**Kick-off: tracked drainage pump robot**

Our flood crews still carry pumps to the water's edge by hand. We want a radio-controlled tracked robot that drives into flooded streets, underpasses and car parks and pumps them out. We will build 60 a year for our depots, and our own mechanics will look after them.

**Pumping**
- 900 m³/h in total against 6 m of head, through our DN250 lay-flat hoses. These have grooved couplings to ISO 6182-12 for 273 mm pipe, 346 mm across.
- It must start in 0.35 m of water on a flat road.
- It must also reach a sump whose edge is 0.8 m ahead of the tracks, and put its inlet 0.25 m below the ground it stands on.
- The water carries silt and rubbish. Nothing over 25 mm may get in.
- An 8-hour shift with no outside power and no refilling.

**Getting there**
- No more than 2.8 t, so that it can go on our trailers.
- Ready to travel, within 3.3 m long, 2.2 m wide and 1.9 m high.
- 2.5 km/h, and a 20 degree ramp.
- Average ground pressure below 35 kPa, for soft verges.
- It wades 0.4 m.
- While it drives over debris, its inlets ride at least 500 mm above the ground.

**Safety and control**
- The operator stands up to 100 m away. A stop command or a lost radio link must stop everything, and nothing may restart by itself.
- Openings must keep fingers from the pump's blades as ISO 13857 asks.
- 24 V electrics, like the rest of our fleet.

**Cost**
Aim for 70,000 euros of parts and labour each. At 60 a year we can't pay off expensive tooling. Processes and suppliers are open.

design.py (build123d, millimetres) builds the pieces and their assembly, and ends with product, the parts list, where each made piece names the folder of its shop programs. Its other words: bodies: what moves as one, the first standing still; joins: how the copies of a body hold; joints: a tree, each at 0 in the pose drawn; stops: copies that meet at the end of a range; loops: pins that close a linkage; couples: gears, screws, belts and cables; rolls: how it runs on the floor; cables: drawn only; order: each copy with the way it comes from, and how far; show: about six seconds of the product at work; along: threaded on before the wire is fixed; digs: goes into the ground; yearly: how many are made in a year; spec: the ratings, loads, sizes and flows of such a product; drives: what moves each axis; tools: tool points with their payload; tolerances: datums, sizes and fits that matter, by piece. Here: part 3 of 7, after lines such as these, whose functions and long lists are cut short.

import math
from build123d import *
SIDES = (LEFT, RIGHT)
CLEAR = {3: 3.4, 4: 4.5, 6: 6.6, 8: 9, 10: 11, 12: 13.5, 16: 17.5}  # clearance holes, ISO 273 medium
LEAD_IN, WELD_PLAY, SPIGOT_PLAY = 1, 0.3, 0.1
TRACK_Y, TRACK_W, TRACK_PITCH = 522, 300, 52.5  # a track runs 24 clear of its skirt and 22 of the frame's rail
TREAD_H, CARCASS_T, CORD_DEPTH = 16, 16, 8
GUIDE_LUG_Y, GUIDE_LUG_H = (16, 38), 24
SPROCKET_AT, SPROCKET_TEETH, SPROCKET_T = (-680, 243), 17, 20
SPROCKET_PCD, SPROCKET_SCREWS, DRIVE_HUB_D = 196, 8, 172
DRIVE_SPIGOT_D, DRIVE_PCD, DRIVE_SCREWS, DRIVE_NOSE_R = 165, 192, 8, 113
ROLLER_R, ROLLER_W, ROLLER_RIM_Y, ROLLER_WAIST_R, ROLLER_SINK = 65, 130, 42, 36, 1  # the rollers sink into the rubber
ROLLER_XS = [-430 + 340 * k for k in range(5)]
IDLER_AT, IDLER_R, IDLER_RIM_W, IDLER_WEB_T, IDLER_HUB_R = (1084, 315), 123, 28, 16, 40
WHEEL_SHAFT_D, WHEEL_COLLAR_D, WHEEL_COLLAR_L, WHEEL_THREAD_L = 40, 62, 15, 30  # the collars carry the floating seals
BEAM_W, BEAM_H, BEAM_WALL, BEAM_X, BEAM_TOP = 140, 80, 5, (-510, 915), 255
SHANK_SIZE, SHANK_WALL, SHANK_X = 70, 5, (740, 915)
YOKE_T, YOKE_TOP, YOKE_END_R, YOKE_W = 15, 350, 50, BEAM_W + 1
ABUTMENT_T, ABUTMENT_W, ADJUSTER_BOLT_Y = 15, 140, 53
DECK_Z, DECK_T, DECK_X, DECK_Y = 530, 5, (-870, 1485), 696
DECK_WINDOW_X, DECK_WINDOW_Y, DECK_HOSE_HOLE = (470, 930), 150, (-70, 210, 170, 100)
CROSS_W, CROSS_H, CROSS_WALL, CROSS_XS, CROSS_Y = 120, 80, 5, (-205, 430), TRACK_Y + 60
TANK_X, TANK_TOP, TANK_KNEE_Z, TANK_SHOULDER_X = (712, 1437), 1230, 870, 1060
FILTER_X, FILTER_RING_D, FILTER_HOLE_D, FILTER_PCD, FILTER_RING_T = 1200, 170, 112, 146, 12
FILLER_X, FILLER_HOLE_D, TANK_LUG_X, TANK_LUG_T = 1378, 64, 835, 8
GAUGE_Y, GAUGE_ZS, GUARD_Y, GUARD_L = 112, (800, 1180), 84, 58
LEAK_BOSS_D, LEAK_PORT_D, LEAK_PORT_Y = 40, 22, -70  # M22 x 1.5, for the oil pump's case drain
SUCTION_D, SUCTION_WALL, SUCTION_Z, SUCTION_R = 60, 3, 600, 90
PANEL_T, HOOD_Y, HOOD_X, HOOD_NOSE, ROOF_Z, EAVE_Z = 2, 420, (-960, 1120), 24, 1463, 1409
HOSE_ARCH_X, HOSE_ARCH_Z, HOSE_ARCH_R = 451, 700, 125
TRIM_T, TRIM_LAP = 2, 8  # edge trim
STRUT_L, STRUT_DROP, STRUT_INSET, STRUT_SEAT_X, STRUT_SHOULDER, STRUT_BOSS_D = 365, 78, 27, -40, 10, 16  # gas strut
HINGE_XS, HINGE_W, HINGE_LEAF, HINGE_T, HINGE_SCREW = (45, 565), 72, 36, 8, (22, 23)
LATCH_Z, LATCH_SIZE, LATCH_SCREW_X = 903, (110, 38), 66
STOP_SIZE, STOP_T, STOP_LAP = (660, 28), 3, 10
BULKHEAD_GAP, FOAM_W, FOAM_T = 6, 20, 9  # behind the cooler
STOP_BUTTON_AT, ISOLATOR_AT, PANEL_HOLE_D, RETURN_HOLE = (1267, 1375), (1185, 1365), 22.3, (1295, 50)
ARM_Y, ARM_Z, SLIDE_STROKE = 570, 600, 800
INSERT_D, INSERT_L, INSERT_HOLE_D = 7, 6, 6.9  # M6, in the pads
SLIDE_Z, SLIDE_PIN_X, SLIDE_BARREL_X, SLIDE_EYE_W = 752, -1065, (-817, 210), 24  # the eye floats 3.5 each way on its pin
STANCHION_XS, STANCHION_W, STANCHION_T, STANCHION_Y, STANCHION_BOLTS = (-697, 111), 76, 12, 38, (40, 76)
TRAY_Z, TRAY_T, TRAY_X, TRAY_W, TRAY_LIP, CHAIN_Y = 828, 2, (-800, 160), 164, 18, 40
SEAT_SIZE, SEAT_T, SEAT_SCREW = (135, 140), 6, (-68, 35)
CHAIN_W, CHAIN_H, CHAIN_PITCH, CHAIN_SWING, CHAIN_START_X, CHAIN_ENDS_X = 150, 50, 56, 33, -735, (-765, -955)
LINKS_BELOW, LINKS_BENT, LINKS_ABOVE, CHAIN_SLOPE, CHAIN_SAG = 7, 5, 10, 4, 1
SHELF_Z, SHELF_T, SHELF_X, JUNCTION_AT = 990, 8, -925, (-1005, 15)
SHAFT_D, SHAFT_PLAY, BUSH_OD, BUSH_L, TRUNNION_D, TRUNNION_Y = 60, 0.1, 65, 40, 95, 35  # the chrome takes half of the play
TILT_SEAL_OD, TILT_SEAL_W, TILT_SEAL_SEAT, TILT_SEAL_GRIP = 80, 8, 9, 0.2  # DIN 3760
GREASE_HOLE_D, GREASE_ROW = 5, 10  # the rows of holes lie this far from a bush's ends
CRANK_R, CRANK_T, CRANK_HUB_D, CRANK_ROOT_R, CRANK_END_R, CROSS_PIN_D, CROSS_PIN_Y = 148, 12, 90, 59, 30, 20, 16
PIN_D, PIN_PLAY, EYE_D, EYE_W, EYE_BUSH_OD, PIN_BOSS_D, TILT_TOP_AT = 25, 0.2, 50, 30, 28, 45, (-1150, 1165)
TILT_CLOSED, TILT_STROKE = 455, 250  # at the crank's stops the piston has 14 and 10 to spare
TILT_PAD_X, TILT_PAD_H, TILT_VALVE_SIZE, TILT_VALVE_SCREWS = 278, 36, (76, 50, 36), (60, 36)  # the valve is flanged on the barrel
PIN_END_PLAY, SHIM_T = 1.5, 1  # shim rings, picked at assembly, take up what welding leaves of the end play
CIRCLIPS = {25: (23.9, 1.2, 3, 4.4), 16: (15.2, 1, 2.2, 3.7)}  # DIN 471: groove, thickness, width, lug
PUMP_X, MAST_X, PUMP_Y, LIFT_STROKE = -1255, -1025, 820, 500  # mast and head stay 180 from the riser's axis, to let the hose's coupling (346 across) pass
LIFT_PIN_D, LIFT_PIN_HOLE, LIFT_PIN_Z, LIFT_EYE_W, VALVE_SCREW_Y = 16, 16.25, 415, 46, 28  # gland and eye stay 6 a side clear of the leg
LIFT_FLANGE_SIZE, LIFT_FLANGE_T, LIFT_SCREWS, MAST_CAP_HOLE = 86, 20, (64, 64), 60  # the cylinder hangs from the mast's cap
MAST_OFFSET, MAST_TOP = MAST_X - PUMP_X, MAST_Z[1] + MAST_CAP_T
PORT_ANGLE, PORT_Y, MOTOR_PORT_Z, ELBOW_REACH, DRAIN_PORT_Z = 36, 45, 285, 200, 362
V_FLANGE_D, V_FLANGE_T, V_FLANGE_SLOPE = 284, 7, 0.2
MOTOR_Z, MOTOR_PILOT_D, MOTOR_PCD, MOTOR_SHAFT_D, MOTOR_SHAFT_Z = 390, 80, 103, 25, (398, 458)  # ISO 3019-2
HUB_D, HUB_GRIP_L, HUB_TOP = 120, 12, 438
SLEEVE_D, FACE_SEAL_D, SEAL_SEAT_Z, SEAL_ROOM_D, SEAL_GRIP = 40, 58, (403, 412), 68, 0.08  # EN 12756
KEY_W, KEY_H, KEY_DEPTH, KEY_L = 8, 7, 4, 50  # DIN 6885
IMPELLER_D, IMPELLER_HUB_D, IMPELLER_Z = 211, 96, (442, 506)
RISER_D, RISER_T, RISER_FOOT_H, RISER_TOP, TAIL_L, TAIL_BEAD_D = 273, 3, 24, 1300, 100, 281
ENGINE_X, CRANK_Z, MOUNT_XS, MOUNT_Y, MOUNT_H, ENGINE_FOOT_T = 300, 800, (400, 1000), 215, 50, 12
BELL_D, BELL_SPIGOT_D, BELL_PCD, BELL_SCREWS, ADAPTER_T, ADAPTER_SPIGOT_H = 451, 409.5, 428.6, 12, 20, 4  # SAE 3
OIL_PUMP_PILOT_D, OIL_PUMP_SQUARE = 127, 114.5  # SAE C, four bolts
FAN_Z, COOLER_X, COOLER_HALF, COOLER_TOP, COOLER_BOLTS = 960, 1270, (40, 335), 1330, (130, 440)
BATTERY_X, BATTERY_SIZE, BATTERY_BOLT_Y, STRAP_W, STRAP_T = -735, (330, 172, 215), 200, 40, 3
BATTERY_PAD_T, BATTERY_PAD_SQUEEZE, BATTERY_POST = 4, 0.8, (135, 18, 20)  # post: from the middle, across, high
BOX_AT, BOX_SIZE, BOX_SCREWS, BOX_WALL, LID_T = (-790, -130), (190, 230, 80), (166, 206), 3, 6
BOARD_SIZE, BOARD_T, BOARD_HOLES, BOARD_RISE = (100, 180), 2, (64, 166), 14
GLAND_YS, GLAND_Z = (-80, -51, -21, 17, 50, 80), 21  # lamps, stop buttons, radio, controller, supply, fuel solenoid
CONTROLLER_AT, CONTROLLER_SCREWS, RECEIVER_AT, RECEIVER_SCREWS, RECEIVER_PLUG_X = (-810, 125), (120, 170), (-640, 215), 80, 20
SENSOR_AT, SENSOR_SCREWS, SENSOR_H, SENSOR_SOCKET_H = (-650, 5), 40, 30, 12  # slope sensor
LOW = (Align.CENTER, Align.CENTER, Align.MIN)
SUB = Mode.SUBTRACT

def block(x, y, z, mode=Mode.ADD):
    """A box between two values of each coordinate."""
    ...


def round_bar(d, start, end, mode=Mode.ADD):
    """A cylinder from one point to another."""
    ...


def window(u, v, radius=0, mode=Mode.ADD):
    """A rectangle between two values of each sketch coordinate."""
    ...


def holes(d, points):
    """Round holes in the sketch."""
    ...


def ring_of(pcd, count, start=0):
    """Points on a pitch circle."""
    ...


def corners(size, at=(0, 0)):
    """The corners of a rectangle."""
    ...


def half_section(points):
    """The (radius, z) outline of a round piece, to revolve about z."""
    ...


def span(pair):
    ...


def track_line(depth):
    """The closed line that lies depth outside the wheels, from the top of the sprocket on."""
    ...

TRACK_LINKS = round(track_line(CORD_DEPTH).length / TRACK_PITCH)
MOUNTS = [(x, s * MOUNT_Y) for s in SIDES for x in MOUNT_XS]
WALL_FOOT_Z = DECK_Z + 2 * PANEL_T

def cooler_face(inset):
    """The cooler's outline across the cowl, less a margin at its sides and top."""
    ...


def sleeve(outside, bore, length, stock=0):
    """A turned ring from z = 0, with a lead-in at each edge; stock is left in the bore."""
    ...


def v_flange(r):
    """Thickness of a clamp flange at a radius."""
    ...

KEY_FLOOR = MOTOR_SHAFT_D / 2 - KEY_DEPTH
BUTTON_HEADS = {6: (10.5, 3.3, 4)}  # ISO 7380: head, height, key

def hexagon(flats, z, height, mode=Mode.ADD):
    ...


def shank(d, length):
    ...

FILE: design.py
def make_button_screw(d, length):
    head, height, key = BUTTON_HEADS[d]
    with BuildPart() as screw:
        shank(d, length)
        revolve(half_section([(0, 0), (head / 2, 0), (head / 2, 0.15 * height), (0.42 * head, 0.6 * height), (0.25 * head, height), (0, height)]), Axis.Z)
        hexagon(key, 0.4 * height, height, SUB)
    return screw.part


def make_ring(outside, bore, width, chamfered=()):
    with BuildPart() as ring:
        Cylinder(outside / 2, width, align=LOW)
        Cylinder(bore / 2, width, align=LOW, mode=SUB)
        if chamfered:
            chamfer([edge for edge in ring.edges().filter_by(GeomType.CIRCLE) if round(2 * edge.radius, 2) in chamfered], 0.6)
    return ring.part


def make_insert():
    with BuildPart() as insert:
        revolve(half_section([(3, 0), (3, -INSERT_L), (INSERT_D / 2, -INSERT_L), (INSERT_D / 2, 0)]), Axis.Z)
    return insert.part


def make_shim_ring():
    return make_ring(35, 25.06, SHIM_T)


def make_circlip(d):
    groove, t, width, lug = CIRCLIPS[d]
    with BuildPart() as clip:
        with BuildSketch():
            with Locations((0, 0.2 * width)):
                Circle(groove / 2 + 0.8 * width)
            window((-2 - lug, 2 + lug), (-groove / 2 - lug, 0))
            Circle(groove / 2 + lug, mode=Mode.INTERSECT)
            Circle(groove / 2, mode=SUB)
            window((-2, 2), (-d, 0), mode=SUB)
        extrude(amount=t)
    return clip.part


def make_key(length):
    with BuildPart() as key:
        with BuildSketch(Plane.YZ):
            SlotOverall(length, KEY_W, rotation=90)
        extrude(amount=KEY_H)
    return key.part


def make_cross_pin():
    """As it sits in its hole; free, it is 0.5 to 0.8 larger. The slot faces +x, the line of the load."""
    r, length, wall = CROSS_PIN_D / 2, CRANK_HUB_D, 4
    with BuildPart() as pin:
        revolve(half_section([(r - wall, 0), (r - 1.5, 0), (r, 2.2), (r, length - 2.2), (r - 1.5, length), (r - wall, length)]), Axis.Z)
        block((0, r), (-1, 1), (0, length), SUB)
    return pin.part


def make_tilt_bush():
    """The holes in its wall hold grease, and one lies under the nipple at +x."""
    with BuildPart() as bush:
        revolve(sleeve(BUSH_OD, SHAFT_D, BUSH_L), Axis.Z)
        for z in (GREASE_ROW, BUSH_L - GREASE_ROW):
            for x, y in ring_of(SHAFT_D, 8):
                round_bar(GREASE_HOLE_D, (x / 2, y / 2, z), (2 * x, 2 * y, z), SUB)
    return bush.part


def make_eye_bush():
    """ISO 3547, bore H9 once pressed in. Its grease hole lies at +x."""
    with BuildPart() as bush:
        revolve(sleeve(EYE_BUSH_OD, PIN_D, EYE_W), Axis.Z)
        round_bar(GREASE_HOLE_D, (0, 0, EYE_W / 2), (EYE_BUSH_OD, 0, EYE_W / 2), SUB)
    return bush.part


def make_tilt_seal():
    """Its lip points to +z, out of the trunnion: old grease gets past it, water doesn't."""
    r, lip, w = TILT_SEAL_OD / 2, (SHAFT_D - SHAFT_PLAY) / 2 - TILT_SEAL_GRIP, TILT_SEAL_W
    with BuildPart() as seal:
        revolve(half_section([(r - 0.7, 0), (r, 0.8), (r, w - 0.8), (r - 0.7, w), (r - 2.8, w), (r - 2.8, 2.2), (lip + 3, 2.2), (lip + 3, w - 0.4), (lip + 2, w - 0.4), (lip, w - 2.2),
                              (lip + 1.8, 2.2), (lip + 2, 0)]), Axis.Z)
    return seal.part


NIPPLE_THREAD_L, NIPPLE_FLATS, NIPPLE_HEX_H, NIPPLE_HEAD_D, NIPPLE_HEAD_H = 5.5, 7, 3, 6.5, 7.5


def make_grease_nipple():
    """DIN 71412 A, M6."""
    head = [(0, 0), (3, 0), (2.45, 1.4), (2.45, 2.8), (NIPPLE_HEAD_D / 2, 3.8), (NIPPLE_HEAD_D / 2, 4.9), (1.6, NIPPLE_HEAD_H), (0, NIPPLE_HEAD_H)]
    with BuildPart() as nipple:
        round_bar(6, (0, 0, -NIPPLE_THREAD_L), (0, 0, 0))
        chamfer(nipple.edges().group_by(Axis.Z)[0], 0.6)
        with BuildSketch():
            RegularPolygon(NIPPLE_FLATS / 2, 6, major_radius=False, rotation=30)
        extrude(amount=NIPPLE_HEX_H)
        revolve(half_section([(r, NIPPLE_HEX_H + z) for r, z in head]), Axis.Z)
        with Locations((0, 0, NIPPLE_HEX_H + NIPPLE_HEAD_H)):
            Cylinder(1, 1, mode=SUB)
            with Locations((0, 0, -0.9)):
                Sphere(0.9)  # the ball that closes it
        round_bar(2.5, (0, 0, -NIPPLE_THREAD_L), (0, 0, NIPPLE_HEX_H), SUB)
    return nipple.part


def make_test_coupling():
    """For a gauge that reads the water pump's head."""
    with BuildPart() as coupling:
        shank(10, 8)
        hexagon(17, 0, 8)
        round_bar(16, (0, 0, 8), (0, 0, 18))
        round_bar(20, (0, 0, 18), (0, 0, 36))  # cap
    return coupling.part


def make_o_ring(bore, cord):
    with BuildPart() as ring:
        Torus((bore + cord) / 2, cord / 2)
    return ring.part


def make_gland():
    with BuildPart() as gland:
        round_bar(20, (0, 0, -BOX_WALL - 5), (0, 0, 0))
        hexagon(24, 0, 5)
        round_bar(20, (0, 0, 5), (0, 0, 9))
        hexagon(24, 9, 12)
        round_bar(19, (0, 0, 21), (0, 0, 26))
        round_bar(12, (0, 0, -10), (0, 0, 26), SUB)
    return gland.part


def make_arch_trim():
    """Rubber edge trim on the hood's hose arch, about the arch's centre and the wall's middle."""
    leg = HOSE_ARCH_Z - WALL_FOOT_Z
    with BuildPart() as trim:
        for inner, thickness, mode in ((HOSE_ARCH_R - TRIM_T, PANEL_T + 2 * TRIM_T, Mode.ADD), (HOSE_ARCH_R, PANEL_T, SUB)):
            with BuildSketch(Plane.XZ):
                with Locations((0, -leg / 2)):
                    SlotCenterToCenter(leg, 2 * (HOSE_ARCH_R + TRIM_LAP), rotation=90)
                    SlotCenterToCenter(leg, 2 * inner, rotation=90, mode=SUB)
                window((-2 * HOSE_ARCH_R, 2 * HOSE_ARCH_R), (-leg, -2 * leg), mode=SUB)
            extrude(amount=thickness / 2, both=True, mode=mode)
    return trim.part


def make_bulkhead_seal():
    """Foam strip, stuck on the bulkhead and squeezed by a third."""
    with BuildPart() as seal:
        with BuildSketch(Plane.YZ):
            window(cooler_face(0)[0], (DECK_Z + PANEL_T, COOLER_TOP))
            window(*cooler_face(FOAM_W), mode=SUB)
        extrude(amount=-FOAM_T)
    return seal.part


def make_deck_trim():
    """Rubber edge trim round a hose hole of the deck, about its middle."""
    length, width = DECK_HOSE_HOLE[2:]
    with BuildPart() as trim:
        for inward, thickness, mode in ((TRIM_T, DECK_T + 2 * TRIM_T, Mode.ADD), (0, DECK_T, SUB)):
            with BuildSketch():
                RectangleRounded(length + 2 * TRIM_LAP, width + 2 * TRIM_LAP, 30 + TRIM_LAP)
                RectangleRounded(length - 2 * inward, width - 2 * inward, 30 - inward, mode=SUB)
            extrude(amount=thickness / 2, both=True, mode=mode)
    return trim.part


# Bought units of the running gear

def make_track():
    pitch_line, (lug_in, lug_out), half = track_line(CORD_DEPTH), GUIDE_LUG_Y, TRACK_W / 2
    inner, outer = -CORD_DEPTH, CARCASS_T - CORD_DEPTH

    def stations(phase):  # along the cords, y pointing into the loop
        return [Location(pitch_line @ u, (0, 0, math.degrees(math.atan2((pitch_line % u).Y, (pitch_line % u).X)))) for u in ((k + phase) / TRACK_LINKS for k in range(TRACK_LINKS))]

    def row(points, phase):
        with BuildSketch(Plane.XZ, mode=Mode.PRIVATE) as lugs:
            with Locations(*stations(phase)):
                Polygon(*[(u, -v) for u, v in points], align=None)
        return Plane.XZ * lugs.sketch_local

    tread = [(-17, outer - 4), (17, outer - 4), (10, outer + TREAD_H), (-10, outer + TREAD_H)]
    guide = [(-15, inner + 2), (15, inner + 2), (6, inner - GUIDE_LUG_H), (-6, inner - GUIDE_LUG_H)]
    pocket = [(-14, inner - 4), (14, inner - 4), (12, outer + 2), (-12, outer + 2)]
    with BuildPart() as track:
        with BuildSketch(Plane.XZ):
            add(Face(track_line(CARCASS_T), [track_line(0)]))
        extrude(amount=half, both=True)
        rows = [(tread, 0.5, -half, -lug_in), (tread, 0.5, lug_in, half), (guide, 0.5, -lug_out, -lug_in), (guide, 0.5, lug_in, lug_out)]
        add([lug for points, phase, start, end in rows for lug in extrude(Pos(0, start, 0) * row(points, phase), end - start, dir=(0, 1, 0), mode=Mode.PRIVATE).solids()])
        extrude(row(pocket, 0), SPROCKET_T / 2 + 3, dir=(0, 1, 0), both=True, mode=SUB)
        block((ROLLER_XS[0] - TRACK_PITCH, ROLLER_XS[-1] + TRACK_PITCH), (-half, half), (-TREAD_H, 0), SUB)  # flat on the ground
    return track.part


DRIVE_FACE, DRIVE_FLANGE_T, DRIVE_FLANGE_D, DRIVE_TAIL, DRIVE_COVER, DRIVE_PORT_X = -BEAM_W / 2, 18, 214, -255, 128, 30


def make_travel_drive_case():
    """Outboard is +z, from the track's middle plane."""
    face = DRIVE_FACE + DRIVE_FLANGE_T
    with BuildPart() as case:
        revolve(half_section([(0, DRIVE_TAIL + 55), (72, DRIVE_TAIL + 55), (78, DRIVE_TAIL + 65), (78, DRIVE_FACE - 20), (DRIVE_SPIGOT_D / 2, DRIVE_FACE - 18), (DRIVE_SPIGOT_D / 2, DRIVE_FACE),
                              (DRIVE_FLANGE_D / 2, DRIVE_FACE), (DRIVE_FLANGE_D / 2, face), (50, face), (50, 60), (0, 60)]), Axis.Z)
        block((-60, 60), (-45, 45), (DRIVE_TAIL, DRIVE_TAIL + 55))  # counterbalance valve
        for s in SIDES:
            round_bar(21, (s * DRIVE_PORT_X, 0, DRIVE_TAIL), (s * DRIVE_PORT_X, 0, DRIVE_TAIL + 15), SUB)
        with Locations(*[(x, y, DRIVE_FACE) for x, y in ring_of(DRIVE_PCD, DRIVE_SCREWS, 22.5)]):
            Cylinder(12 / 2, DRIVE_FLANGE_T, align=LOW, mode=SUB)
    return case.part


def make_travel_drive_hub():
    r, seat, start = DRIVE_HUB_D / 2, -SPROCKET_T / 2, DRIVE_FACE + DRIVE_FLANGE_T + 0.5
    with BuildPart() as hub:
        revolve(half_section([(50.05, start), (r, start), (r, seat - DRIVE_FLANGE_T), (DRIVE_FLANGE_D / 2, seat - DRIVE_FLANGE_T), (DRIVE_FLANGE_D / 2, seat), (r, seat), (r, DRIVE_COVER - 4),
                              (r - 4, DRIVE_COVER), (r - 10, DRIVE_COVER), (r - 10, DRIVE_COVER - 2), (0, DRIVE_COVER - 2), (0, 60.5), (50.05, 60.5)]), Axis.Z)
        with Locations(*[(x, y, seat - DRIVE_FLANGE_T) for x, y in ring_of(SPROCKET_PCD, SPROCKET_SCREWS)]):
            Cylinder(10 / 2, DRIVE_FLANGE_T, align=LOW, mode=SUB)
        for x, y in ring_of(110, 2, 20):  # oil plugs
            round_bar(18, (x, y, DRIVE_COVER - 2), (x, y, DRIVE_COVER))
    return hub.part


def wheel_section(rim, width):
    """A wheel's half section: its bore, the room for the shaft's collar, and the rim, mirrored about the middle."""
    room, floor = WHEEL_COLLAR_D / 2 + 0.5, width / 2 - WHEEL_COLLAR_L - 0.2
    half = [(WHEEL_SHAFT_D / 2 + 0.05, floor), (room, floor), (room, ROLLER_W / 2), *rim]
    return half_section([*half, *[(r, -z) for r, z in half[::-1]]])


def make_roller():
    end = ROLLER_W / 2
    with BuildPart() as roller:
        revolve(wheel_section([(ROLLER_R - 2, end), (ROLLER_R, end - 2), (ROLLER_R, ROLLER_RIM_Y), (ROLLER_WAIST_R, ROLLER_RIM_Y)], BEAM_W), Axis.Z)
    return roller.part


def make_idler():
    end, web, rim = ROLLER_W / 2, IDLER_WEB_T / 2, IDLER_RIM_W / 2
    with BuildPart() as idler:
        revolve(wheel_section([(IDLER_HUB_R - 1, end), (IDLER_HUB_R, end - 1), (IDLER_HUB_R, web + 8), (IDLER_HUB_R + 8, web), (IDLER_R - 26, web), (IDLER_R - 18, rim), (IDLER_R, rim)], YOKE_W), Axis.Z)
    return idler.part

def wheel_shaft(width, bolt):
    """Stands between two plates, with a bolt in each end."""
    r, collar, end = WHEEL_SHAFT_D / 2, WHEEL_COLLAR_D / 2, width / 2
    half = [(0, end), (collar - LEAD_IN, end), (collar, end - LEAD_IN), (collar, end - WHEEL_COLLAR_L), (r, end - WHEEL_COLLAR_L)]
    with BuildPart() as shaft:
        revolve(half_section([*half, *[(x, -z) for x, z in half[::-1]]]), Axis.Z)
        for s in SIDES:
            round_bar(bolt, (0, 0, s * end), (0, 0, s * (end - WHEEL_THREAD_L)), SUB)
    return shaft.part


def make_roller_shaft():
    return wheel_shaft(BEAM_W, 12)


def make_idler_shaft():
    return wheel_shaft(YOKE_W, 16)


ABUTMENT_X = CROSS_XS[1] + CROSS_W / 2
ADJUSTER_X, ADJUSTER_FLANGE_T = ABUTMENT_X + ABUTMENT_T, 12
ADJUSTER_NOSE_X = SHANK_X[0] - ADJUSTER_X + 10


def make_track_adjuster():
    """Its grease valve faces -y."""
    collar = SHANK_X[0] - ADJUSTER_X
    with BuildPart() as adjuster:
        block((0, ADJUSTER_FLANGE_T), (-ABUTMENT_W / 2 + 2, ABUTMENT_W / 2 - 2), (-33, 33))
        round_bar(56, (0, 0, 0), (collar - 58, 0, 0))  # grease cylinder
        round_bar(40, (0, 0, 0), (collar, 0, 0))
        for k in range(6):  # recoil spring
            round_bar(78, (ADJUSTER_FLANGE_T + 23 * k, 0, 0), (ADJUSTER_FLANGE_T + 23 * k + 18, 0, 0))
        with BuildSketch(Plane.YZ.offset(collar)):
            RectangleRounded(SHANK_SIZE, SHANK_SIZE, 2 * SHANK_WALL)
        extrude(amount=-8)
        round_bar(SHANK_SIZE - 2 * SHANK_WALL - 2, (collar, 0, 0), (ADJUSTER_NOSE_X, 0, 0))
        round_bar(10, (collar - 72, 0, 0), (collar - 72, -45, 0))  # grease valve
        round_bar(12, (ADJUSTER_NOSE_X, 0, 0), (ADJUSTER_NOSE_X - 26, 0, 0), SUB)
        for s in SIDES:
            round_bar(CLEAR[12], (0, s * ADJUSTER_BOLT_Y, 0), (ADJUSTER_FLANGE_T, s * ADJUSTER_BOLT_Y, 0), SUB)
    return adjuster.part


# Bought cylinders: along +x from the base, drawn closed

def barrel(bore, rod, start, end, piston_at, stroke):
    round_bar(bore + 10, (start, 0, 0), (end, 0, 0))
    round_bar(bore + 14, (end - 24, 0, 0), (end - 4, 0, 0))  # gland
    round_bar(bore, (piston_at, 0, 0), (piston_at + 40 + stroke, 0, 0), SUB)
    round_bar(rod + 0.1, (piston_at, 0, 0), (end, 0, 0), SUB)


def piston_rod(bore, rod, piston_at, end):
    round_bar(bore - 0.1, (piston_at, 0, 0), (piston_at + 40, 0, 0))
    round_bar(rod, (piston_at, 0, 0), (end, 0, 0))


def eye(x, way, bore, outside, width):
    round_bar(outside, (x, -width / 2, 0), (x, width / 2, 0))
    block((x, x + way * (outside / 2 + 4)), (-min(width, 30) / 2, min(width, 30) / 2), (-0.4 * outside, 0.4 * outside))
    round_bar(bore, (x, -width / 2, 0), (x, width / 2, 0), SUB)


def bushed_eye(x, way):
    """Tapped at -z for a grease nipple."""
    eye(x, way, EYE_BUSH_OD, EYE_D, EYE_W)
    round_bar(6, (x, 0, 0), (x, 0, -EYE_D), SUB)


SLIDE_FEET = [SLIDE_BARREL_X[1] - x for x in STANCHION_XS]
SLIDE_FOOT_HOLES = [p for x in SLIDE_FEET for p in corners(STANCHION_BOLTS, (x, 0))]
SLIDE_PORT_X, SLIDE_STUB_L = span(SLIDE_BARREL_X) - 50, 14


def make_slide_barrel():
    """With two feet at +y."""
    with BuildPart() as cylinder:
        for x in SLIDE_FEET:
            block((x - STANCHION_W / 2 + 2, x + STANCHION_W / 2 - 2), (14, STANCHION_Y), (-50, 50))
        round_bar(24, (SLIDE_PORT_X, 0, 0), (SLIDE_PORT_X, 40, 0))
        round_bar(28, (-SLIDE_STUB_L, 0, 0), (0, 0, 0))
        round_bar(12, (-SLIDE_STUB_L, 0, 0), (-2, 0, 0), SUB)
        barrel(50, 30, 0, span(SLIDE_BARREL_X), 30, SLIDE_STROKE)
        for x, z in SLIDE_FOOT_HOLES:
            round_bar(12, (x, 14, z), (x, STANCHION_Y, z), SUB)
    return cylinder.part


def make_slide_rod():
    pin = SLIDE_BARREL_X[1] - SLIDE_PIN_X
    with BuildPart() as rod:
        piston_rod(50, 30, 30, pin - 26)
        round_bar(42, (pin - 110, 0, 0), (pin - 35, 0, 0))  # adjusting sleeve
        eye(pin, -1, PIN_D + PIN_PLAY, EYE_D, SLIDE_EYE_W)
    return rod.part


TILT_PORT_XS, TILT_PAD_HOLES = (55, 91 + TILT_STROKE), corners(TILT_VALVE_SCREWS, (TILT_PAD_X, 0))


def make_tilt_barrel():
    """Welded steel pipes lead from both ends to the valve's pad."""
    length, width, _ = TILT_VALVE_SIZE
    with BuildPart() as cylinder:
        for x in TILT_PORT_XS:
            round_bar(25, (x, 0, 0), (x, 0, 40))
        round_bar(12, (TILT_PORT_XS[0], 0, 29), (TILT_PORT_XS[1], 0, 29))
        block((TILT_PAD_X - length / 2, TILT_PAD_X + length / 2), (-width / 2, width / 2), (0, TILT_PAD_H))
        barrel(50, 30, 29, TILT_CLOSED - 41, 51, TILT_STROKE)
        bushed_eye(0, 1)
        for x, y in TILT_PAD_HOLES:
            round_bar(6, (x, y, TILT_PAD_H), (x, y, TILT_PAD_H - 11), SUB)
    return cylinder.part


def make_tilt_rod():
    with BuildPart() as rod:
        piston_rod(50, 30, 51, TILT_CLOSED - 27)
        bushed_eye(TILT_CLOSED, -1)
    return rod.part


LIFT_CLOSED, LIFT_PISTON_AT, LIFT_SOCKET_Y = MAST_TOP - LIFT_PIN_Z, 180, LIFT_FLANGE_SIZE / 2 + 14


def make_lift_barrel():
    """Both ports open in its flange, under the counterbalance valve; the encoder's socket faces -y."""
    with BuildPart() as cylinder:
        with BuildSketch(Plane.YZ):
            RectangleRounded(LIFT_FLANGE_SIZE, LIFT_FLANGE_SIZE, 8)
            holes(CLEAR[8], corners(LIFT_SCREWS))
        extrude(amount=-LIFT_FLANGE_T)
        round_bar(15, (-LIFT_FLANGE_T / 2, 0, 0), (-LIFT_FLANGE_T / 2, -LIFT_SOCKET_Y, 0))
        barrel(32, 20, 0, LIFT_CLOSED - 50, LIFT_PISTON_AT, LIFT_STROKE)
        for s in SIDES:
            round_bar(6, (-LIFT_FLANGE_T, s * VALVE_SCREW_Y, 0), (14 - LIFT_FLANGE_T, s * VALVE_SCREW_Y, 0), SUB)
    return cylinder.part


def make_lift_rod():
    with BuildPart() as rod:
        piston_rod(32, 20, LIFT_PISTON_AT, LIFT_CLOSED - 18)
        eye(LIFT_CLOSED, -1, LIFT_PIN_D + PIN_PLAY, 32, LIFT_EYE_W)
    return rod.part


def make_lift_valve():
    with BuildPart() as valve:
        block((-23, 23), (-38, 38), (0, 10))
        block((-23, 23), (-19, 19), (10, 46))
        for s in SIDES:
            round_bar(21, (s * 12, 0, 46), (s * 12, 0, 66))  # cartridge
            round_bar(CLEAR[6], (0, s * VALVE_SCREW_Y, 0), (0, s * VALVE_SCREW_Y, 10), SUB)
    return valve.part


def make_tilt_valve():
    """Its hoses go in at +x."""
    length, width, height = TILT_VALVE_SIZE
    with BuildPart() as valve:
        with BuildSketch():
            Rectangle(length, width)
            holes(CLEAR[6], corners(TILT_VALVE_SCREWS))
        extrude(amount=height)
        for s in SIDES:
            round_bar(21, (s * 13, 0, height), (s * 13, 0, height + 14))  # cartridge
    return valve.part


def make_junction_block():
    """The drag chain's tilt hoses end here, and two short ones go on to the swinging cylinder."""
    with BuildPart() as junction:
        block((-12, 44), (-30, 30), (-66, 0))
        round_bar(26, (44, 0, -30), (62, 0, -30))  # test point
        for s in SIDES:
            round_bar(6, (0, s * JUNCTION_AT[1], 0), (0, s * JUNCTION_AT[1], -14), SUB)
    return junction.part


# Drag chain: each link has its pins at x = 0 and its eyes one pitch on

CHAIN_Z, CHAIN_PLATE_T, CHAIN_BAR_T, CHAIN_PIN_D, CHAIN_FOOT_T = TRAY_Z + TRAY_T + CHAIN_H / 2, 5, 4, 16, 3
LINK_HEADINGS = [*[0] * LINKS_BELOW, *((180 + CHAIN_SLOPE) * (k + 1) / (LINKS_BENT + 1) for k in range(LINKS_BENT)), *[180 + CHAIN_SLOPE] * LINKS_ABOVE]
LINK_WAYS = [Vector(1, 0, 0).rotate(Axis.Y, -heading) for heading in LINK_HEADINGS]
CHAIN_PINS = [sum((way * CHAIN_PITCH for way in LINK_WAYS[:k]), Vector(CHAIN_START_X, 0, CHAIN_Z)) for k in range(len(LINK_WAYS) + 1)]


def chain_plates(pin, to, eyes):
    """Two side plates from a joint to x = to: the outer ones with eyes, or the inner ones with pins."""
    r, outside = CHAIN_H / 2 - 0.2, CHAIN_W / 2 - 1
    with BuildSketch(Plane.XZ, mode=Mode.PRIVATE) as plate:
        window((pin, to), (-r, r))
        with Locations((pin, 0)):
            Circle(r)
            if eyes:
                Circle(CHAIN_PIN_D / 2 + 0.1, mode=SUB)
    for s in SIDES:
        start = outside if eyes else outside - CHAIN_PLATE_T - 0.2
        extrude(Pos(0, s * start, 0) * plate.sketch, CHAIN_PLATE_T, dir=(0, -s, 0))
        if not eyes:
            round_bar(CHAIN_PIN_D, (pin, s * start, 0), (pin, s * CHAIN_W / 2, 0))


def make_chain_link():
    middle, inside, top = CHAIN_PITCH / 2, CHAIN_W / 2 - 2 * CHAIN_PLATE_T, CHAIN_H / 2 - 1.5
    with BuildPart() as link:
        chain_plates(0, middle + 2, eyes=False)
        chain_plates(CHAIN_PITCH, middle - 2, eyes=True)
        for s in SIDES:
            block((middle - 2, middle + 2), (s * inside, s * (CHAIN_W / 2 - 2)), (-top, top))
            block((middle - 16, middle + 2), (-inside, inside), (s * (top - CHAIN_BAR_T), s * top))  # cross bar
    return link.part


def chain_bracket(screws_x, floor, eyes):
    """Its joint is at the origin, its foot at -x."""
    with BuildPart() as bracket:
        chain_plates(0, screws_x - 15, eyes)
        block((screws_x - 15, screws_x + 12), (2 - CHAIN_W / 2, CHAIN_W / 2 - 2), (floor, floor + CHAIN_FOOT_T))
        block((screws_x - 15, 0), (-CHAIN_W, CHAIN_W), (floor - CHAIN_H, floor), SUB)
        for s in SIDES:
            round_bar(CLEAR[6], (screws_x, s * SEAT_SCREW[1], floor), (screws_x, s * SEAT_SCREW[1], 0), SUB)
    return bracket.part


def make_fixed_chain_bracket():
    return chain_bracket(CHAIN_ENDS_X[0] - CHAIN_START_X, -CHAIN_H / 2, eyes=True)


def make_moving_chain_bracket():
    return chain_bracket(CHAIN_ENDS_X[1] - CHAIN_PINS[-1].X, SHELF_Z + SHELF_T - CHAIN_PINS[-1].Z, eyes=False)


def make_beacon():
    with BuildPart() as beacon:
        revolve(half_section([(0, -15), (5, -15), (5, 0), (46, 0), (46, 14), (43, 14), (41, 56), (34, 68), (0, 72)]), Axis.Z)
    return beacon.part


# Bought parts of the pumps

MOTOR_FLANGE_T, MOTOR_D, MOTOR_BOTTOM, MOTOR_PORT_X, DRAIN_PORT_X, SHAFT_THREAD_L = 14, 86, 240, 28, 48, 22
ADAPTER_HEX_X, ADAPTER_END_X = 141, 167  # their hexagons lie outside the strainer


def make_pump_motor_case():
    """ISO 3019-2 flange of 80; the ports face +x. The drain draws from above the bearings, so they lie in oil with the shaft up."""
    pilot, top = (MOTOR_PILOT_D - 0.04) / 2, MOTOR_Z + 7
    with BuildPart() as case:
        round_bar(HUB_D, (0, 0, MOTOR_Z - MOTOR_FLANGE_T), (0, 0, MOTOR_Z))
        revolve(half_section([(0, MOTOR_Z), (pilot, MOTOR_Z), (pilot, top - LEAD_IN), (pilot - LEAD_IN, top), (26, top), (26, top - 4), (0, top - 4)]), Axis.Z)
        round_bar(MOTOR_D, (0, 0, MOTOR_PORT_Z + 22), (0, 0, MOTOR_Z))
        with BuildSketch(Plane.XY.offset(MOTOR_BOTTOM)):  # port plate
            RectangleRounded(2 * MOTOR_PORT_X, 2 * PORT_Y + 42, 4)
            RectangleRounded(MOTOR_D - 6, 2 * PORT_Y - 38, 4)
        extrude(amount=MOTOR_PORT_Z + 25 - MOTOR_BOTTOM)
        round_bar(26, (0, 0, DRAIN_PORT_Z), (DRAIN_PORT_X, 0, DRAIN_PORT_Z))
        round_bar(12, (DRAIN_PORT_X - 12, 0, DRAIN_PORT_Z), (DRAIN_PORT_X, 0, DRAIN_PORT_Z), SUB)
        for s in SIDES:
            round_bar(27, (MOTOR_PORT_X - 18, s * PORT_Y, MOTOR_PORT_Z), (MOTOR_PORT_X, s * PORT_Y, MOTOR_PORT_Z), SUB)
        round_bar(35.1, (0, 0, MOTOR_Z - 30), (0, 0, top), SUB)
        round_bar(60.2, (0, 0, MOTOR_Z - 75), (0, 0, MOTOR_Z - 30), SUB)
        with Locations(*[(x, y, MOTOR_Z - MOTOR_FLANGE_T) for x, y in ring_of(MOTOR_PCD, 4, 45)]):
            Cylinder(CLEAR[8] / 2, MOTOR_FLANGE_T, align=LOW, mode=SUB)
    return case.part


def make_pump_motor_shaft():
    shoulder, end = MOTOR_SHAFT_Z
    with BuildPart() as shaft:
        round_bar(60, (0, 0, MOTOR_Z - 74.9), (0, 0, MOTOR_Z - 30.1))  # cylinder block
        round_bar(35, (0, 0, MOTOR_Z - 40), (0, 0, shoulder))
        round_bar(MOTOR_SHAFT_D, (0, 0, shoulder), (0, 0, end))
        with Locations((KEY_FLOOR, 0, (shoulder + end) / 2)):
            add(make_key(KEY_L))
        round_bar(8, (0, 0, end), (0, 0, end - SHAFT_THREAD_L), SUB)
    return shaft.part


def port_adapter(port_x, stud, tube, flats, cone):
    """A long straight coupling along z, from the motor's port out through the strainer, with a 24 degree cone end (ISO 8434-1)."""
    with BuildPart() as adapter:
        round_bar(stud, (0, 0, -11), (0, 0, 0))
        round_bar(tube, (0, 0, 0), (0, 0, ADAPTER_HEX_X - port_x))
        hexagon(flats, ADAPTER_HEX_X - port_x, 12)
        round_bar(cone, (0, 0, ADAPTER_HEX_X + 12 - port_x), (0, 0, ADAPTER_END_X - port_x))
        round_bar(0.6 * stud, (0, 0, -11), (0, 0, ADAPTER_END_X - port_x), SUB)
    return adapter.part


def make_port_adapter():
    return port_adapter(MOTOR_PORT_X, 27, 32, 32, 30)


def make_drain_adapter():
    return port_adapter(DRAIN_PORT_X, 12, 17, 19, 16)


def elbow(cone, tube, flats, ferrule):
    """A swivel nut about z, which seats at z = 0; the bend; and the crimped end of a hose that leaves along +y."""
    reach = ELBOW_REACH - ADAPTER_END_X
    with BuildPart() as fitting:
        hexagon(flats, -11, 21)
        round_bar(cone, (0, 0, -11), (0, 0, 0), SUB)
        round_bar(tube, (0, 0, 10), (0, 0, reach))
        with Locations((0, 0, reach)):
            Sphere(tube / 2 + 2)
        round_bar(tube, (0, 0, reach), (0, HOSE_END_RISE, reach))
        round_bar(ferrule - 4, (0, HOSE_END_RISE - 105, reach), (0, HOSE_END_RISE - 80, reach))
        round_bar(ferrule, (0, HOSE_END_RISE - 62, reach), (0, HOSE_END_RISE, reach))
    return fitting.part


HOSE_END_RISE = 150


def make_hose_elbow():
    return elbow(30, 28, 36, 40)


def make_drain_elbow():
    return elbow(16, 12, 19, 21)


def make_seal_seat():
    """Seat and head are drawn as fitted: free, their rubber is some tenths tighter, and the head's spring is longer"""
    return make_ring(FACE_SEAL_D + SEAL_GRIP, SLEEVE_D + 3, span(SEAL_SEAT_Z), [FACE_SEAL_D + SEAL_GRIP])


def make_seal_head():
    height, bore, r = IMPELLER_Z[0] - SEAL_SEAT_Z[1], (SLEEVE_D - SEAL_GRIP) / 2, FACE_SEAL_D / 2 - 1
    with BuildPart() as head:
        revolve(half_section([(bore + 2, 0), (r - 2, 0), (r - 2, 3), (r, 3), (r, 9), (r - 3, 9), (r - 3, height - 4), (r, height - 4), (r, height), (bore + 0.6, height), (bore, height - 2), (bore, 5), (bore + 2, 5)]), Axis.Z)
    return head.part


def make_clamp_half():
    """The half at +y, about the joint's plane; the bolt lies at -x."""
    r, inner = V_FLANGE_D / 2, RISER_D / 2 + 1
    lip = [(r, V_FLANGE_T), (inner, v_flange(inner)), (inner, v_flange(inner) + 2), (r + 3, V_FLANGE_T + 2)]
    with BuildPart() as clamp:
        revolve(half_section([*lip, *[(x, -z) for x, z in lip[::-1]]]), Axis.Z, 180)
        block((-r - 24, -r - 0.5), (8, 22), (-8, 8))
        round_bar(8, (-r - 14, 0, 0), (-r - 14, 45, 0))
    return clamp.part


# Bought parts of the tanks, hood and electrics

FILTER_PORT_Z = RETURN_HOLE[0] - TANK_TOP - FILTER_RING_T


def make_return_filter():
    """Its port faces +y."""
    with BuildPart() as head:
        revolve(half_section([(0, -260), (52, -260), (55, -250), (55, 0), (FILTER_RING_D / 2 - 2, 0), (FILTER_RING_D / 2 - 2, 10), (58, 10), (58, 80), (64, 80), (64, 92), (40, 102), (0, 102)]), Axis.Z)
        round_bar(54, (0, 0, FILTER_PORT_Z), (0, 72, FILTER_PORT_Z))
        hexagon(30, 102, 12)
        with Locations(*ring_of(FILTER_PCD, 4, 45)):
            Cylinder(CLEAR[8] / 2, 10, align=LOW, mode=SUB)
    return head.part


def make_filler_neck():
    return make_ring(FILLER_HOLE_D + 8, FILLER_HOLE_D, 24, [FILLER_HOLE_D])


def make_filler_cap():
    with BuildPart() as cap:
        revolve(half_section([(0, 10), (FILLER_HOLE_D / 2, 10), (FILLER_HOLE_D / 2, 24), (50, 24), (50, 34), (42, 40), (0, 40)]), Axis.Z)
    return cap.part


def make_level_gauge():
    with BuildPart() as gauge:
        for z in (*GAUGE_ZS, sum(GAUGE_ZS) / 2):
            block((0, 20), (-15, 15), (z - 18, z + 18))
        round_bar(18, (10, 0, GAUGE_ZS[0]), (10, 0, GAUGE_ZS[1]))
        for z in GAUGE_ZS:
            round_bar(12.5, (0, 0, z), (20, 0, z), SUB)
    return gauge.part


def hose_end(stud, flats, bore):
    with BuildPart() as nipple:
        round_bar(stud, (0, 0, -10), (0, 0, 0))
        hexagon(flats, 0, 10)
        round_bar(flats + 2, (0, 0, 10), (0, 0, 48))
        round_bar(bore, (0, 0, -10), (0, 0, 48), SUB)
    return nipple.part


def make_hose_nipple():
    return hose_end(12, 22, 7)


def make_leak_oil_nipple():
    return hose_end(LEAK_PORT_D, 30, 15)


def hinge_leaf(way):
    """x along the pin, z out of the panel; way 1 is the fixed leaf, with the pin."""
    half, third = HINGE_W / 2, HINGE_W / 6
    with BuildPart() as leaf:
        with BuildSketch():
            window((-half, half), (way * (HINGE_T + 0.5), way * HINGE_LEAF), 3)
        extrude(amount=HINGE_T)
        for x in ((-half, -third - 0.2), (third + 0.2, half)) if way > 0 else ((-third, third),):
            round_bar(2 * HINGE_T - 1, (x[0], 0, HINGE_T), (x[1], 0, HINGE_T))
            block(x, (0, way * (HINGE_T + 4)), (1, HINGE_T))
        round_bar(6 if way > 0 else 6.1, (-half, 0, HINGE_T), (half, 0, HINGE_T), Mode.ADD if way > 0 else SUB)
        with Locations(*[(s * HINGE_SCREW[0], way * HINGE_SCREW[1]) for s in SIDES]):
            Cylinder(6 / 2, HINGE_T - 1, align=LOW, mode=SUB)
    return leaf.part


def make_fixed_leaf():
    return hinge_leaf(1)


def make_door_leaf():
    return hinge_leaf(-1)


LATCH_RISE = 10


def make_latch_case():
    """z out of the door's inner face."""
    with BuildPart() as case:
        with BuildSketch():
            RectangleRounded(*LATCH_SIZE, 6)
        extrude(amount=LATCH_RISE)
        with BuildSketch():
            RectangleRounded(2 * LATCH_SCREW_X + 18, LATCH_SIZE[1] + 6, 4)
        extrude(amount=-STOP_T)
        for s in SIDES:
            round_bar(14, (s * LATCH_SCREW_X, 0, 0), (s * LATCH_SCREW_X, 0, -9))
            round_bar(6, (s * LATCH_SCREW_X, 0, 0), (s * LATCH_SCREW_X, 0, -9), SUB)
        round_bar(12.1, (0, 0, -STOP_T), (0, 0, LATCH_RISE), SUB)
    return case.part


def make_latch_handle():
    with BuildPart() as handle:
        with BuildSketch(Plane.XY.offset(LATCH_RISE + 0.1)):
            SlotOverall(84, 18)
        extrude(amount=9)
        round_bar(22, (0, 0, LATCH_RISE + 0.1), (0, 0, LATCH_RISE + 12))  # lock barrel: only the key opens the way to fan and belt
        block((-1, 1), (-4, 4), (LATCH_RISE + 3, LATCH_RISE + 12), SUB)
        round_bar(12, (0, 0, -STOP_T - 1), (0, 0, LATCH_RISE + 1))
        with BuildSketch(Plane.XY.offset(-STOP_T - 0.5)):  # cam
            with Locations((0, -18)):
                SlotCenterToCenter(36, 20, rotation=90)
        extrude(amount=-4)
    return handle.part


def strut_eye(x, way):
    round_bar(12, (x, 0, -3), (x, 0, 3))
    block((x, x + way * 16), (-4.8, 4.8), (-3, 3))
    round_bar(6.1, (x, 0, -3), (x, 0, 3), SUB)


def make_strut_tube():
    """Along +x from its eye; tube and rod are drawn extended."""
    with BuildPart() as tube:
        round_bar(15, (16, 0, 0), (196, 0, 0))
        round_bar(13, (22, 0, 0), (190, 0, 0), SUB)
        round_bar(6.1, (190, 0, 0), (196, 0, 0), SUB)
        strut_eye(0, 1)
    return tube.part


def make_strut_rod():
    with BuildPart() as rod:
        round_bar(12.9, (184, 0, 0), (190, 0, 0))
        round_bar(6, (184, 0, 0), (STRUT_L - 16, 0, 0))
        strut_eye(STRUT_L, -1)
    return rod.part


def hollow_stud():
    round_bar(12, (0, 0, -20), (0, 0, 0))
    round_bar(6.5, (0, 0, -20), (0, 0, 0), SUB)


def make_work_lamp():
    with BuildPart() as lamp:
        revolve(half_section([(0, 0), (40, 0), (55, 12), (55, 30), (49, 30), (49, 27), (0, 32)]), Axis.Z)
        hollow_stud()
    return lamp.part


def make_aerial():
    with BuildPart() as aerial:
        revolve(half_section([(0, 0), (24, 0), (24, 6), (14, 18), (11, 44), (0, 48)]), Axis.Z)
        hollow_stud()
    return aerial.part


def make_stop_button():
    with BuildPart() as button:
        revolve(half_section([(0, -13), (11, -13), (11, 0), (14.75, 0), (14.75, 11), (9, 11), (9, 20), (20, 20), (20, 30), (17, 36), (10, 39), (0, 39)]), Axis.Z)
    return button.part


def make_isolator_key():
    with BuildPart() as key:
        revolve(half_section([(0, -13), (11, -13), (11, 0), (24, 0), (24, 10), (10, 14), (0, 14)]), Axis.Z)
        block((-30, 30), (-6, 6), (12, 38))
    return key.part


def switch_block(size):
    with BuildPart() as contacts:
        round_bar(29, (0, 0, -PANEL_T), (0, 0, -15))
        block((-size[0] / 2, size[0] / 2), (-size[1] / 2, size[1] / 2), (-15 - size[2], -15))
        round_bar(22, (0, 0, -PANEL_T), (0, 0, -15), SUB)
    return contacts.part


def make_stop_contacts():
    return switch_block((30, 38, 32))


def make_isolator_switch():
    return switch_block((50, 50, 42))


def make_battery():
    length, width, height = BATTERY_SIZE
    with BuildPart() as battery:
        Box(length, width, height, align=LOW)
        fillet(battery.edges(), 5)
        with Locations(*[(s * BATTERY_POST[0], 0, height) for s in SIDES]):
            Cylinder(BATTERY_POST[1] / 2, BATTERY_POST[2], align=LOW)
    return battery.part


def make_main_fuse():
    """Clamps the battery's plus post; the lead leaves at +x."""
    _, d, height = BATTERY_POST
    with BuildPart() as fuse:
        block((-17, 17), (-17, 17), (0, height))
        block((10, 45), (-12, 12), (6, height + 18))
        Cylinder(d / 2, height + 18, align=LOW, mode=SUB)
    return fuse.part


def make_supply_fuse():
    """Screws on the starter's stud, along z; the fuse stands beside it."""
    with BuildPart() as fuse:
        block((-52, 10), (-10, 10), (0, 10))
        block((-52, -28), (-12, 12), (4, 35))
        Cylinder(8 / 2, 10, align=LOW, mode=SUB)
    return fuse.part


def make_battery_pad():
    with BuildPart() as pad:
        Box(STRAP_W, 2 * BATTERY_SIZE[1] - 24, BATTERY_PAD_T, align=LOW)
    return pad.part


LID_SCREWS = (BOX_SIZE[0] - 18, BOX_SIZE[1] - 18)


def make_relay_box():
    length, width, height = BOX_SIZE
    with BuildPart() as box:
        with BuildSketch():
            RectangleRounded(length, width, 9)
        extrude(amount=height)
        with BuildSketch(Plane.XY.offset(BOX_WALL)):
            RectangleRounded(length - 2 * BOX_WALL, width - 2 * BOX_WALL, 6)
            for x, y in corners(BOX_SIZE[:2]):
                with Locations((x, y)):
                    RectangleRounded(40, 40, 6, mode=SUB)
        extrude(amount=height, mode=SUB)
        for x, y in corners(BOARD_HOLES):
            round_bar(6.5, (x, y, 0), (x, y, BOARD_RISE))
        for d, points, start, end in ((3, corners(BOARD_HOLES), BOARD_RISE - 9, BOARD_RISE), (6, corners(BOX_SCREWS), 0, 14), (6, corners(LID_SCREWS), height - 14, height)):
            for x, y in points:
                round_bar(d, (x, y, start), (x, y, end), SUB)
        for y in GLAND_YS:
            round_bar(20, (length / 2 - BOX_WALL, y, GLAND_Z), (length / 2, y, GLAND_Z), SUB)
    return box.part


def make_relay_box_lid():
    with BuildPart() as lid:
        with BuildSketch():
            RectangleRounded(*BOX_SIZE[:2], 9)
            holes(CLEAR[6], corners(LID_SCREWS))
        extrude(amount=LID_T)
    return lid.part


def make_controller():
    with BuildPart() as controller:
        with BuildSketch():
            RectangleRounded(CONTROLLER_SCREWS[0] + 30, CONTROLLER_SCREWS[1] + 30, 10)
        extrude(amount=44)
        with Locations((0, 0, 44)), GridLocations(0, 18, 1, 9):
            Box(CONTROLLER_SCREWS[0], 4, 6, align=LOW)  # fins
        block((CONTROLLER_SCREWS[0] / 2, CONTROLLER_SCREWS[0] / 2 + 45), (-80, 10), (10, 38))  # keyed plug
        with Locations(*corners(CONTROLLER_SCREWS)):
            Cylinder(6 / 2, 14, align=LOW, mode=SUB)
    return controller.part


def make_receiver():
    with BuildPart() as receiver:
        with BuildSketch():
            RectangleRounded(90, RECEIVER_SCREWS + 30, 8)
        extrude(amount=50)
        round_bar(12, (0, 0, 50), (0, 0, 62))  # aerial socket
        for s in SIDES:  # keyed plugs of the CAN bus and the stop relays
            round_bar(18, (s * RECEIVER_PLUG_X, -70, 25), (s * RECEIVER_PLUG_X, -50, 25))
        with Locations(*[(0, s * RECEIVER_SCREWS / 2) for s in SIDES]):
            Cylinder(6 / 2, 14, align=LOW, mode=SUB)
    return receiver.part


def make_slope_sensor():
    with BuildPart() as sensor:
        with BuildSketch():
            RectangleRounded(44, SENSOR_SCREWS + 20, 6)
        extrude(amount=SENSOR_H)
        round_bar(12, (0, 0, SENSOR_H), (0, 0, SENSOR_H + SENSOR_SOCKET_H))  # cable socket
        with Locations(*[(0, s * SENSOR_SCREWS / 2) for s in SIDES]):
            Cylinder(6 / 2, 14, align=LOW, mode=SUB)
    return sensor.part


# Bought parts of the power unit: x = 0 on the flywheel housing's face, z = 0 on the crankshaft

ENGINE_FOOT_Z = DECK_Z + MOUNT_H - CRANK_Z
CLEANER_PAD, TURBO_AT, TURBO_TOP = (60, 0, 240), (430, 215, 280), 340
STARTER_STUD, STARTER_STUD_L = Vector(340, -240, 20), 18
CLEANER_BOLT_Y, SILENCER_BOLT_X, COUPLING_PCD, FLYWHEEL_X = 70, 52, 333.4, 40


def make_engine():
    fan_z = FAN_Z - CRANK_Z
    with BuildPart() as engine:
        round_bar(BELL_D, (0, 0, 0), (22, 0, 0))
        round_bar(BELL_D - 14, (22, 0, 0), (130, 0, 0))
        with BuildSketch(Plane.YZ.offset(130)):  # crankcase and block
            Polygon((-160, -100), (160, -100), (160, 40), (115, 120), (115, 260), (-115, 260), (-115, 120), (-160, 40), align=None)
        extrude(amount=650)
        for x, y, z, radius in (((190, 740), 125, (-235, -100), 25), ((150, 765), 122, (260, 355), 8), ((170, 745), 85, (355, 425), 28)):  # sump, head, rocker cover
            with BuildSketch(Plane.YZ.offset(x[0])):
                window((-y, y), (z[0] - (radius if z[0] > 0 else 0), z[1] + (radius if z[0] < 0 else 0)), radius)
            extrude(amount=span(x))
        round_bar(56, (260, 0, 425), (260, 0, 445))  # oil filler
        block((780, 812), (-140, 140), (-90, 240))  # timing case
        round_bar(160, (812, 0, 0), (850, 0, 0))
        round_bar(130, (812, 0, fan_z), (850, 0, fan_z))
        round_bar(76, (180, -150, 315), (730, -150, 315))  # intake manifold
        round_bar(60, (180, 140, 300), (730, 140, 300))  # exhaust manifold
        x, y, z = TURBO_AT
        round_bar(130, (x - 50, y, z - 20), (x + 50, y, z - 20))
        round_bar(120, (x - 150, y, z - 20), (x - 90, y, z - 20))
        round_bar(64, (x - 175, y, z - 20), (x, y, z - 20))
        block((x - 70, x + 70), (y - 40, y + 40), (z, TURBO_TOP))
        round_bar(100, (110, -185, 20), (370, -185, 20))  # starter
        round_bar(24, STARTER_STUD + (0, 20, 0), STARTER_STUD)
        round_bar(8, STARTER_STUD, STARTER_STUD - (0, STARTER_STUD_L, 0))
        block((470, 720), (-215, -110), (100, 230))  # injection pump
        round_bar(84, (400, -185, 130), (400, -185, 270))  # fuel filter
        block((380, 420), (-185, -100), (230, 262))
        round_bar(96, (300, 190, -40), (300, 190, 110))  # oil filter
        round_bar(140, (660, 195, 110), (830, 195, 110))  # alternator
        block((700, 800), (100, 195), (90, 130))
        block((CLEANER_PAD[0] - 35, CLEANER_PAD[0] + 35), (-95, 95), (190, CLEANER_PAD[2]))
        for x, y in MOUNTS:
            u, s = x - ENGINE_X, math.copysign(1, y)
            block((u - 40, u + 40), (s * 110, y + s * 36), (ENGINE_FOOT_Z, ENGINE_FOOT_Z + ENGINE_FOOT_T))
            block((u - 30, u + 30), (s * 110, s * 158), (ENGINE_FOOT_Z, -95))
            round_bar(CLEAR[12], (u, y, ENGINE_FOOT_Z), (u, y, ENGINE_FOOT_Z + ENGINE_FOOT_T), SUB)
        round_bar(BELL_SPIGOT_D + 0.1, (0, 0, 0), (110, 0, 0), SUB)
        round_bar(90.1, (110, 0, 0), (200, 0, 0), SUB)
        for y, z in ring_of(BELL_PCD, BELL_SCREWS, 15):
            round_bar(10, (0, y, z), (20, y, z), SUB)
        for s in SIDES:
            round_bar(10, (CLEANER_PAD[0], s * CLEANER_BOLT_Y, CLEANER_PAD[2]), (CLEANER_PAD[0], s * CLEANER_BOLT_Y, CLEANER_PAD[2] - 20), SUB)
            round_bar(10, (TURBO_AT[0] + s * SILENCER_BOLT_X, TURBO_AT[1], TURBO_TOP), (TURBO_AT[0] + s * SILENCER_BOLT_X, TURBO_AT[1], TURBO_TOP - 20), SUB)
    return engine.part


def make_flywheel():
    with BuildPart() as flywheel:
        round_bar(380, (FLYWHEEL_X, 0, 0), (100, 0, 0))
        round_bar(90, (100, 0, 0), (199.5, 0, 0))
        for y, z in ring_of(COUPLING_PCD, 8):
            round_bar(10, (FLYWHEEL_X, y, z), (FLYWHEEL_X + 20, y, z), SUB)
    return flywheel.part


def make_fan():
    with BuildPart() as fan:
        Cylinder(60, 62, align=LOW)
        with PolarLocations(145, 7), Locations(Location((0, 0, 42), (25, 0, 0))):
            Box(190, 80, 4)
    return fan.part


def make_engine_coupling():
    """SAE 11.5 flange; its hub is splined to the oil pump's shaft."""
    with BuildPart() as coupling:
        round_bar(352, (FLYWHEEL_X - 10, 0, 0), (FLYWHEEL_X, 0, 0))
        round_bar(110, (8, 0, 0), (FLYWHEEL_X, 0, 0))
        with BuildSketch(Plane.YZ):
            RegularPolygon(16.05, 14)
            with Locations(*ring_of(COUPLING_PCD, 8)):
                Circle(CLEAR[10] / 2)
        extrude(amount=FLYWHEEL_X, mode=SUB)
    return coupling.part


OIL_PUMP_X = ADAPTER_SPIGOT_H - ADAPTER_T
OIL_PUMP_FLANGE_T, OIL_PORT_X, OUTLET_Y, OUTLET_Z = 20, -290, 55, 110
SPOUT_AT, SPOUT_WAY, SPOUT_L = Vector(OIL_PORT_X, 0, SUCTION_Z - CRANK_Z), Vector(1, 0, 0).rotate(Axis.Z, -60), 80
LEAK_SPOUT, SIGNAL_PORT = Vector(-170, -110, 75), Vector(-240, 0, 120)
SHUTTLE_L, SHUTTLE_PORT_Y = 52, 15


def make_oil_pump_case():
    face = OIL_PUMP_X
    with BuildPart() as case:
        round_bar(OIL_PUMP_PILOT_D, (face, 0, 0), (face + 12, 0, 0))
        with BuildSketch(Plane.YZ.offset(face)):
            RectangleRounded(148, 148, 16)
            holes(CLEAR[12], corners((OIL_PUMP_SQUARE, OIL_PUMP_SQUARE)))
        extrude(amount=-OIL_PUMP_FLANGE_T)
        round_bar(126, (face, 0, 0), (face - 105, 0, 0))
        with BuildSketch(Plane.YZ.offset(face - 105)):
            RectangleRounded(180, 190, 45)
        extrude(amount=-130)
        block((OIL_PORT_X - 50, face - 235), (-100, 100), (-85, 85))  # port plate
        block((SIGNAL_PORT.X, -130), (-35, 35), (90, 140))  # load-sensing regulator
        round_bar(12, SIGNAL_PORT, SIGNAL_PORT + (12, 0, 0), SUB)
        round_bar(34, (LEAK_SPOUT.X, 0, LEAK_SPOUT.Z), LEAK_SPOUT)  # case drain M22 x 1.5, at the top of the case
        round_bar(70, (OIL_PORT_X, 0, 0), SPOUT_AT)  # suction elbow
        with Locations(SPOUT_AT):
            Sphere(38)
        round_bar(SUCTION_D + 6, SPOUT_AT, SPOUT_AT + SPOUT_WAY * SPOUT_L)
        for s in SIDES:
            round_bar(42, (OIL_PORT_X, s * OUTLET_Y, 0), (OIL_PORT_X, s * OUTLET_Y, OUTLET_Z))
        round_bar(32.1, (face - 100, 0, 0), (face + 12, 0, 0), SUB)
        round_bar(90.2, (face - 170, 0, 0), (face - 100, 0, 0), SUB)
    return case.part


def make_oil_pump_shaft():
    with BuildPart() as shaft:
        round_bar(90, (OIL_PUMP_X - 169.9, 0, 0), (OIL_PUMP_X - 100.1, 0, 0))  # cylinder block
        round_bar(32, (OIL_PUMP_X - 110, 0, 0), (4, 0, 0))
        with BuildSketch(Plane.YZ.offset(4)):  # SAE C spline, 14 teeth
            RegularPolygon(16, 14)
        extrude(amount=FLYWHEEL_X - 8)
    return shaft.part


def make_shuttle_valve():
    """Gives the regulator the higher of the two banks' load signals, and shuts the other line."""
    with BuildPart() as valve:
        shank(12, 10)
        hexagon(19, 0, 12)
        block((-25, 25), (-13, 13), (12, 38))
        for s in SIDES:
            round_bar(14, (s * SHUTTLE_PORT_Y, 0, 38), (s * SHUTTLE_PORT_Y, 0, SHUTTLE_L))
    return valve.part


CLEANER_Z, CLEANER_Y = 400, (-300, 110)
DUCT_D, DUCT_WALL, DUCT_R, DUCT_SLEEVE_D, DUCT_LAP = 64, 1.5, 60, 72, 15  # from the air cleaner to the turbocharger
TURBO_INLET = Vector(TURBO_AT) - (175, 0, 20)
CLEANER_OUTLET = Vector(CLEANER_PAD[0] - 10, TURBO_INLET.Y, TURBO_INLET.Z + DUCT_R + 4)


def make_air_cleaner():
    x, _, z = CLEANER_PAD
    with BuildPart() as cleaner:
        block((x - 30, x + 30), (-92, 92), (z, z + 8))
        block((x - 30, x + 30), (-35, 35), (z, CLEANER_Z))
        round_bar(190, (x - 10, CLEANER_Y[0], CLEANER_Z), (x - 10, CLEANER_Y[1] - 40, CLEANER_Z))
        round_bar(204, (x - 10, CLEANER_Y[0], CLEANER_Z), (x - 10, CLEANER_Y[0] + 70, CLEANER_Z))  # service lid
        with BuildLine() as duct:  # outlet
            FilletPolyline((x - 10, 0, CLEANER_Z), (x - 10, CLEANER_OUTLET.Y, CLEANER_Z), CLEANER_OUTLET, radius=DUCT_R)
        with BuildSketch(Plane(duct.line @ 0, z_dir=duct.line % 0)):
            Circle(DUCT_D / 2)
        sweep(path=duct.line)
        round_bar(76, (x - 10, -170, CLEANER_Z + 40), (x - 150, -170, CLEANER_Z + 40))  # inlet
        for s in SIDES:
            round_bar(CLEAR[10], (x, s * CLEANER_BOLT_Y, z), (x, s * CLEANER_BOLT_Y, z + 8), SUB)
    return cleaner.part

def make_intake_elbow():
    """Metal, where the intake passes the exhaust manifold; its sleeves are clamped on the cleaner's outlet and the turbocharger's inlet."""
    ends = ((CLEANER_OUTLET, Vector(0, 0, DUCT_LAP)), (TURBO_INLET, Vector(DUCT_LAP, 0, 0)))
    with BuildPart() as pipe:
        with BuildLine() as path:
            FilletPolyline(CLEANER_OUTLET, (CLEANER_OUTLET.X, TURBO_INLET.Y, TURBO_INLET.Z), TURBO_INLET, radius=DUCT_R)
        for end, lap in ends:
            round_bar(DUCT_SLEEVE_D, end - lap, end + lap)
            round_bar(DUCT_D, end, end + lap, SUB)
        for d, mode in ((DUCT_D, Mode.ADD), (DUCT_D - 2 * DUCT_WALL, SUB)):
            with BuildSketch(Plane(path.line @ 0, z_dir=path.line % 0)):
                Circle(d / 2)
            sweep(path=path.line, mode=mode)
    return pipe.part
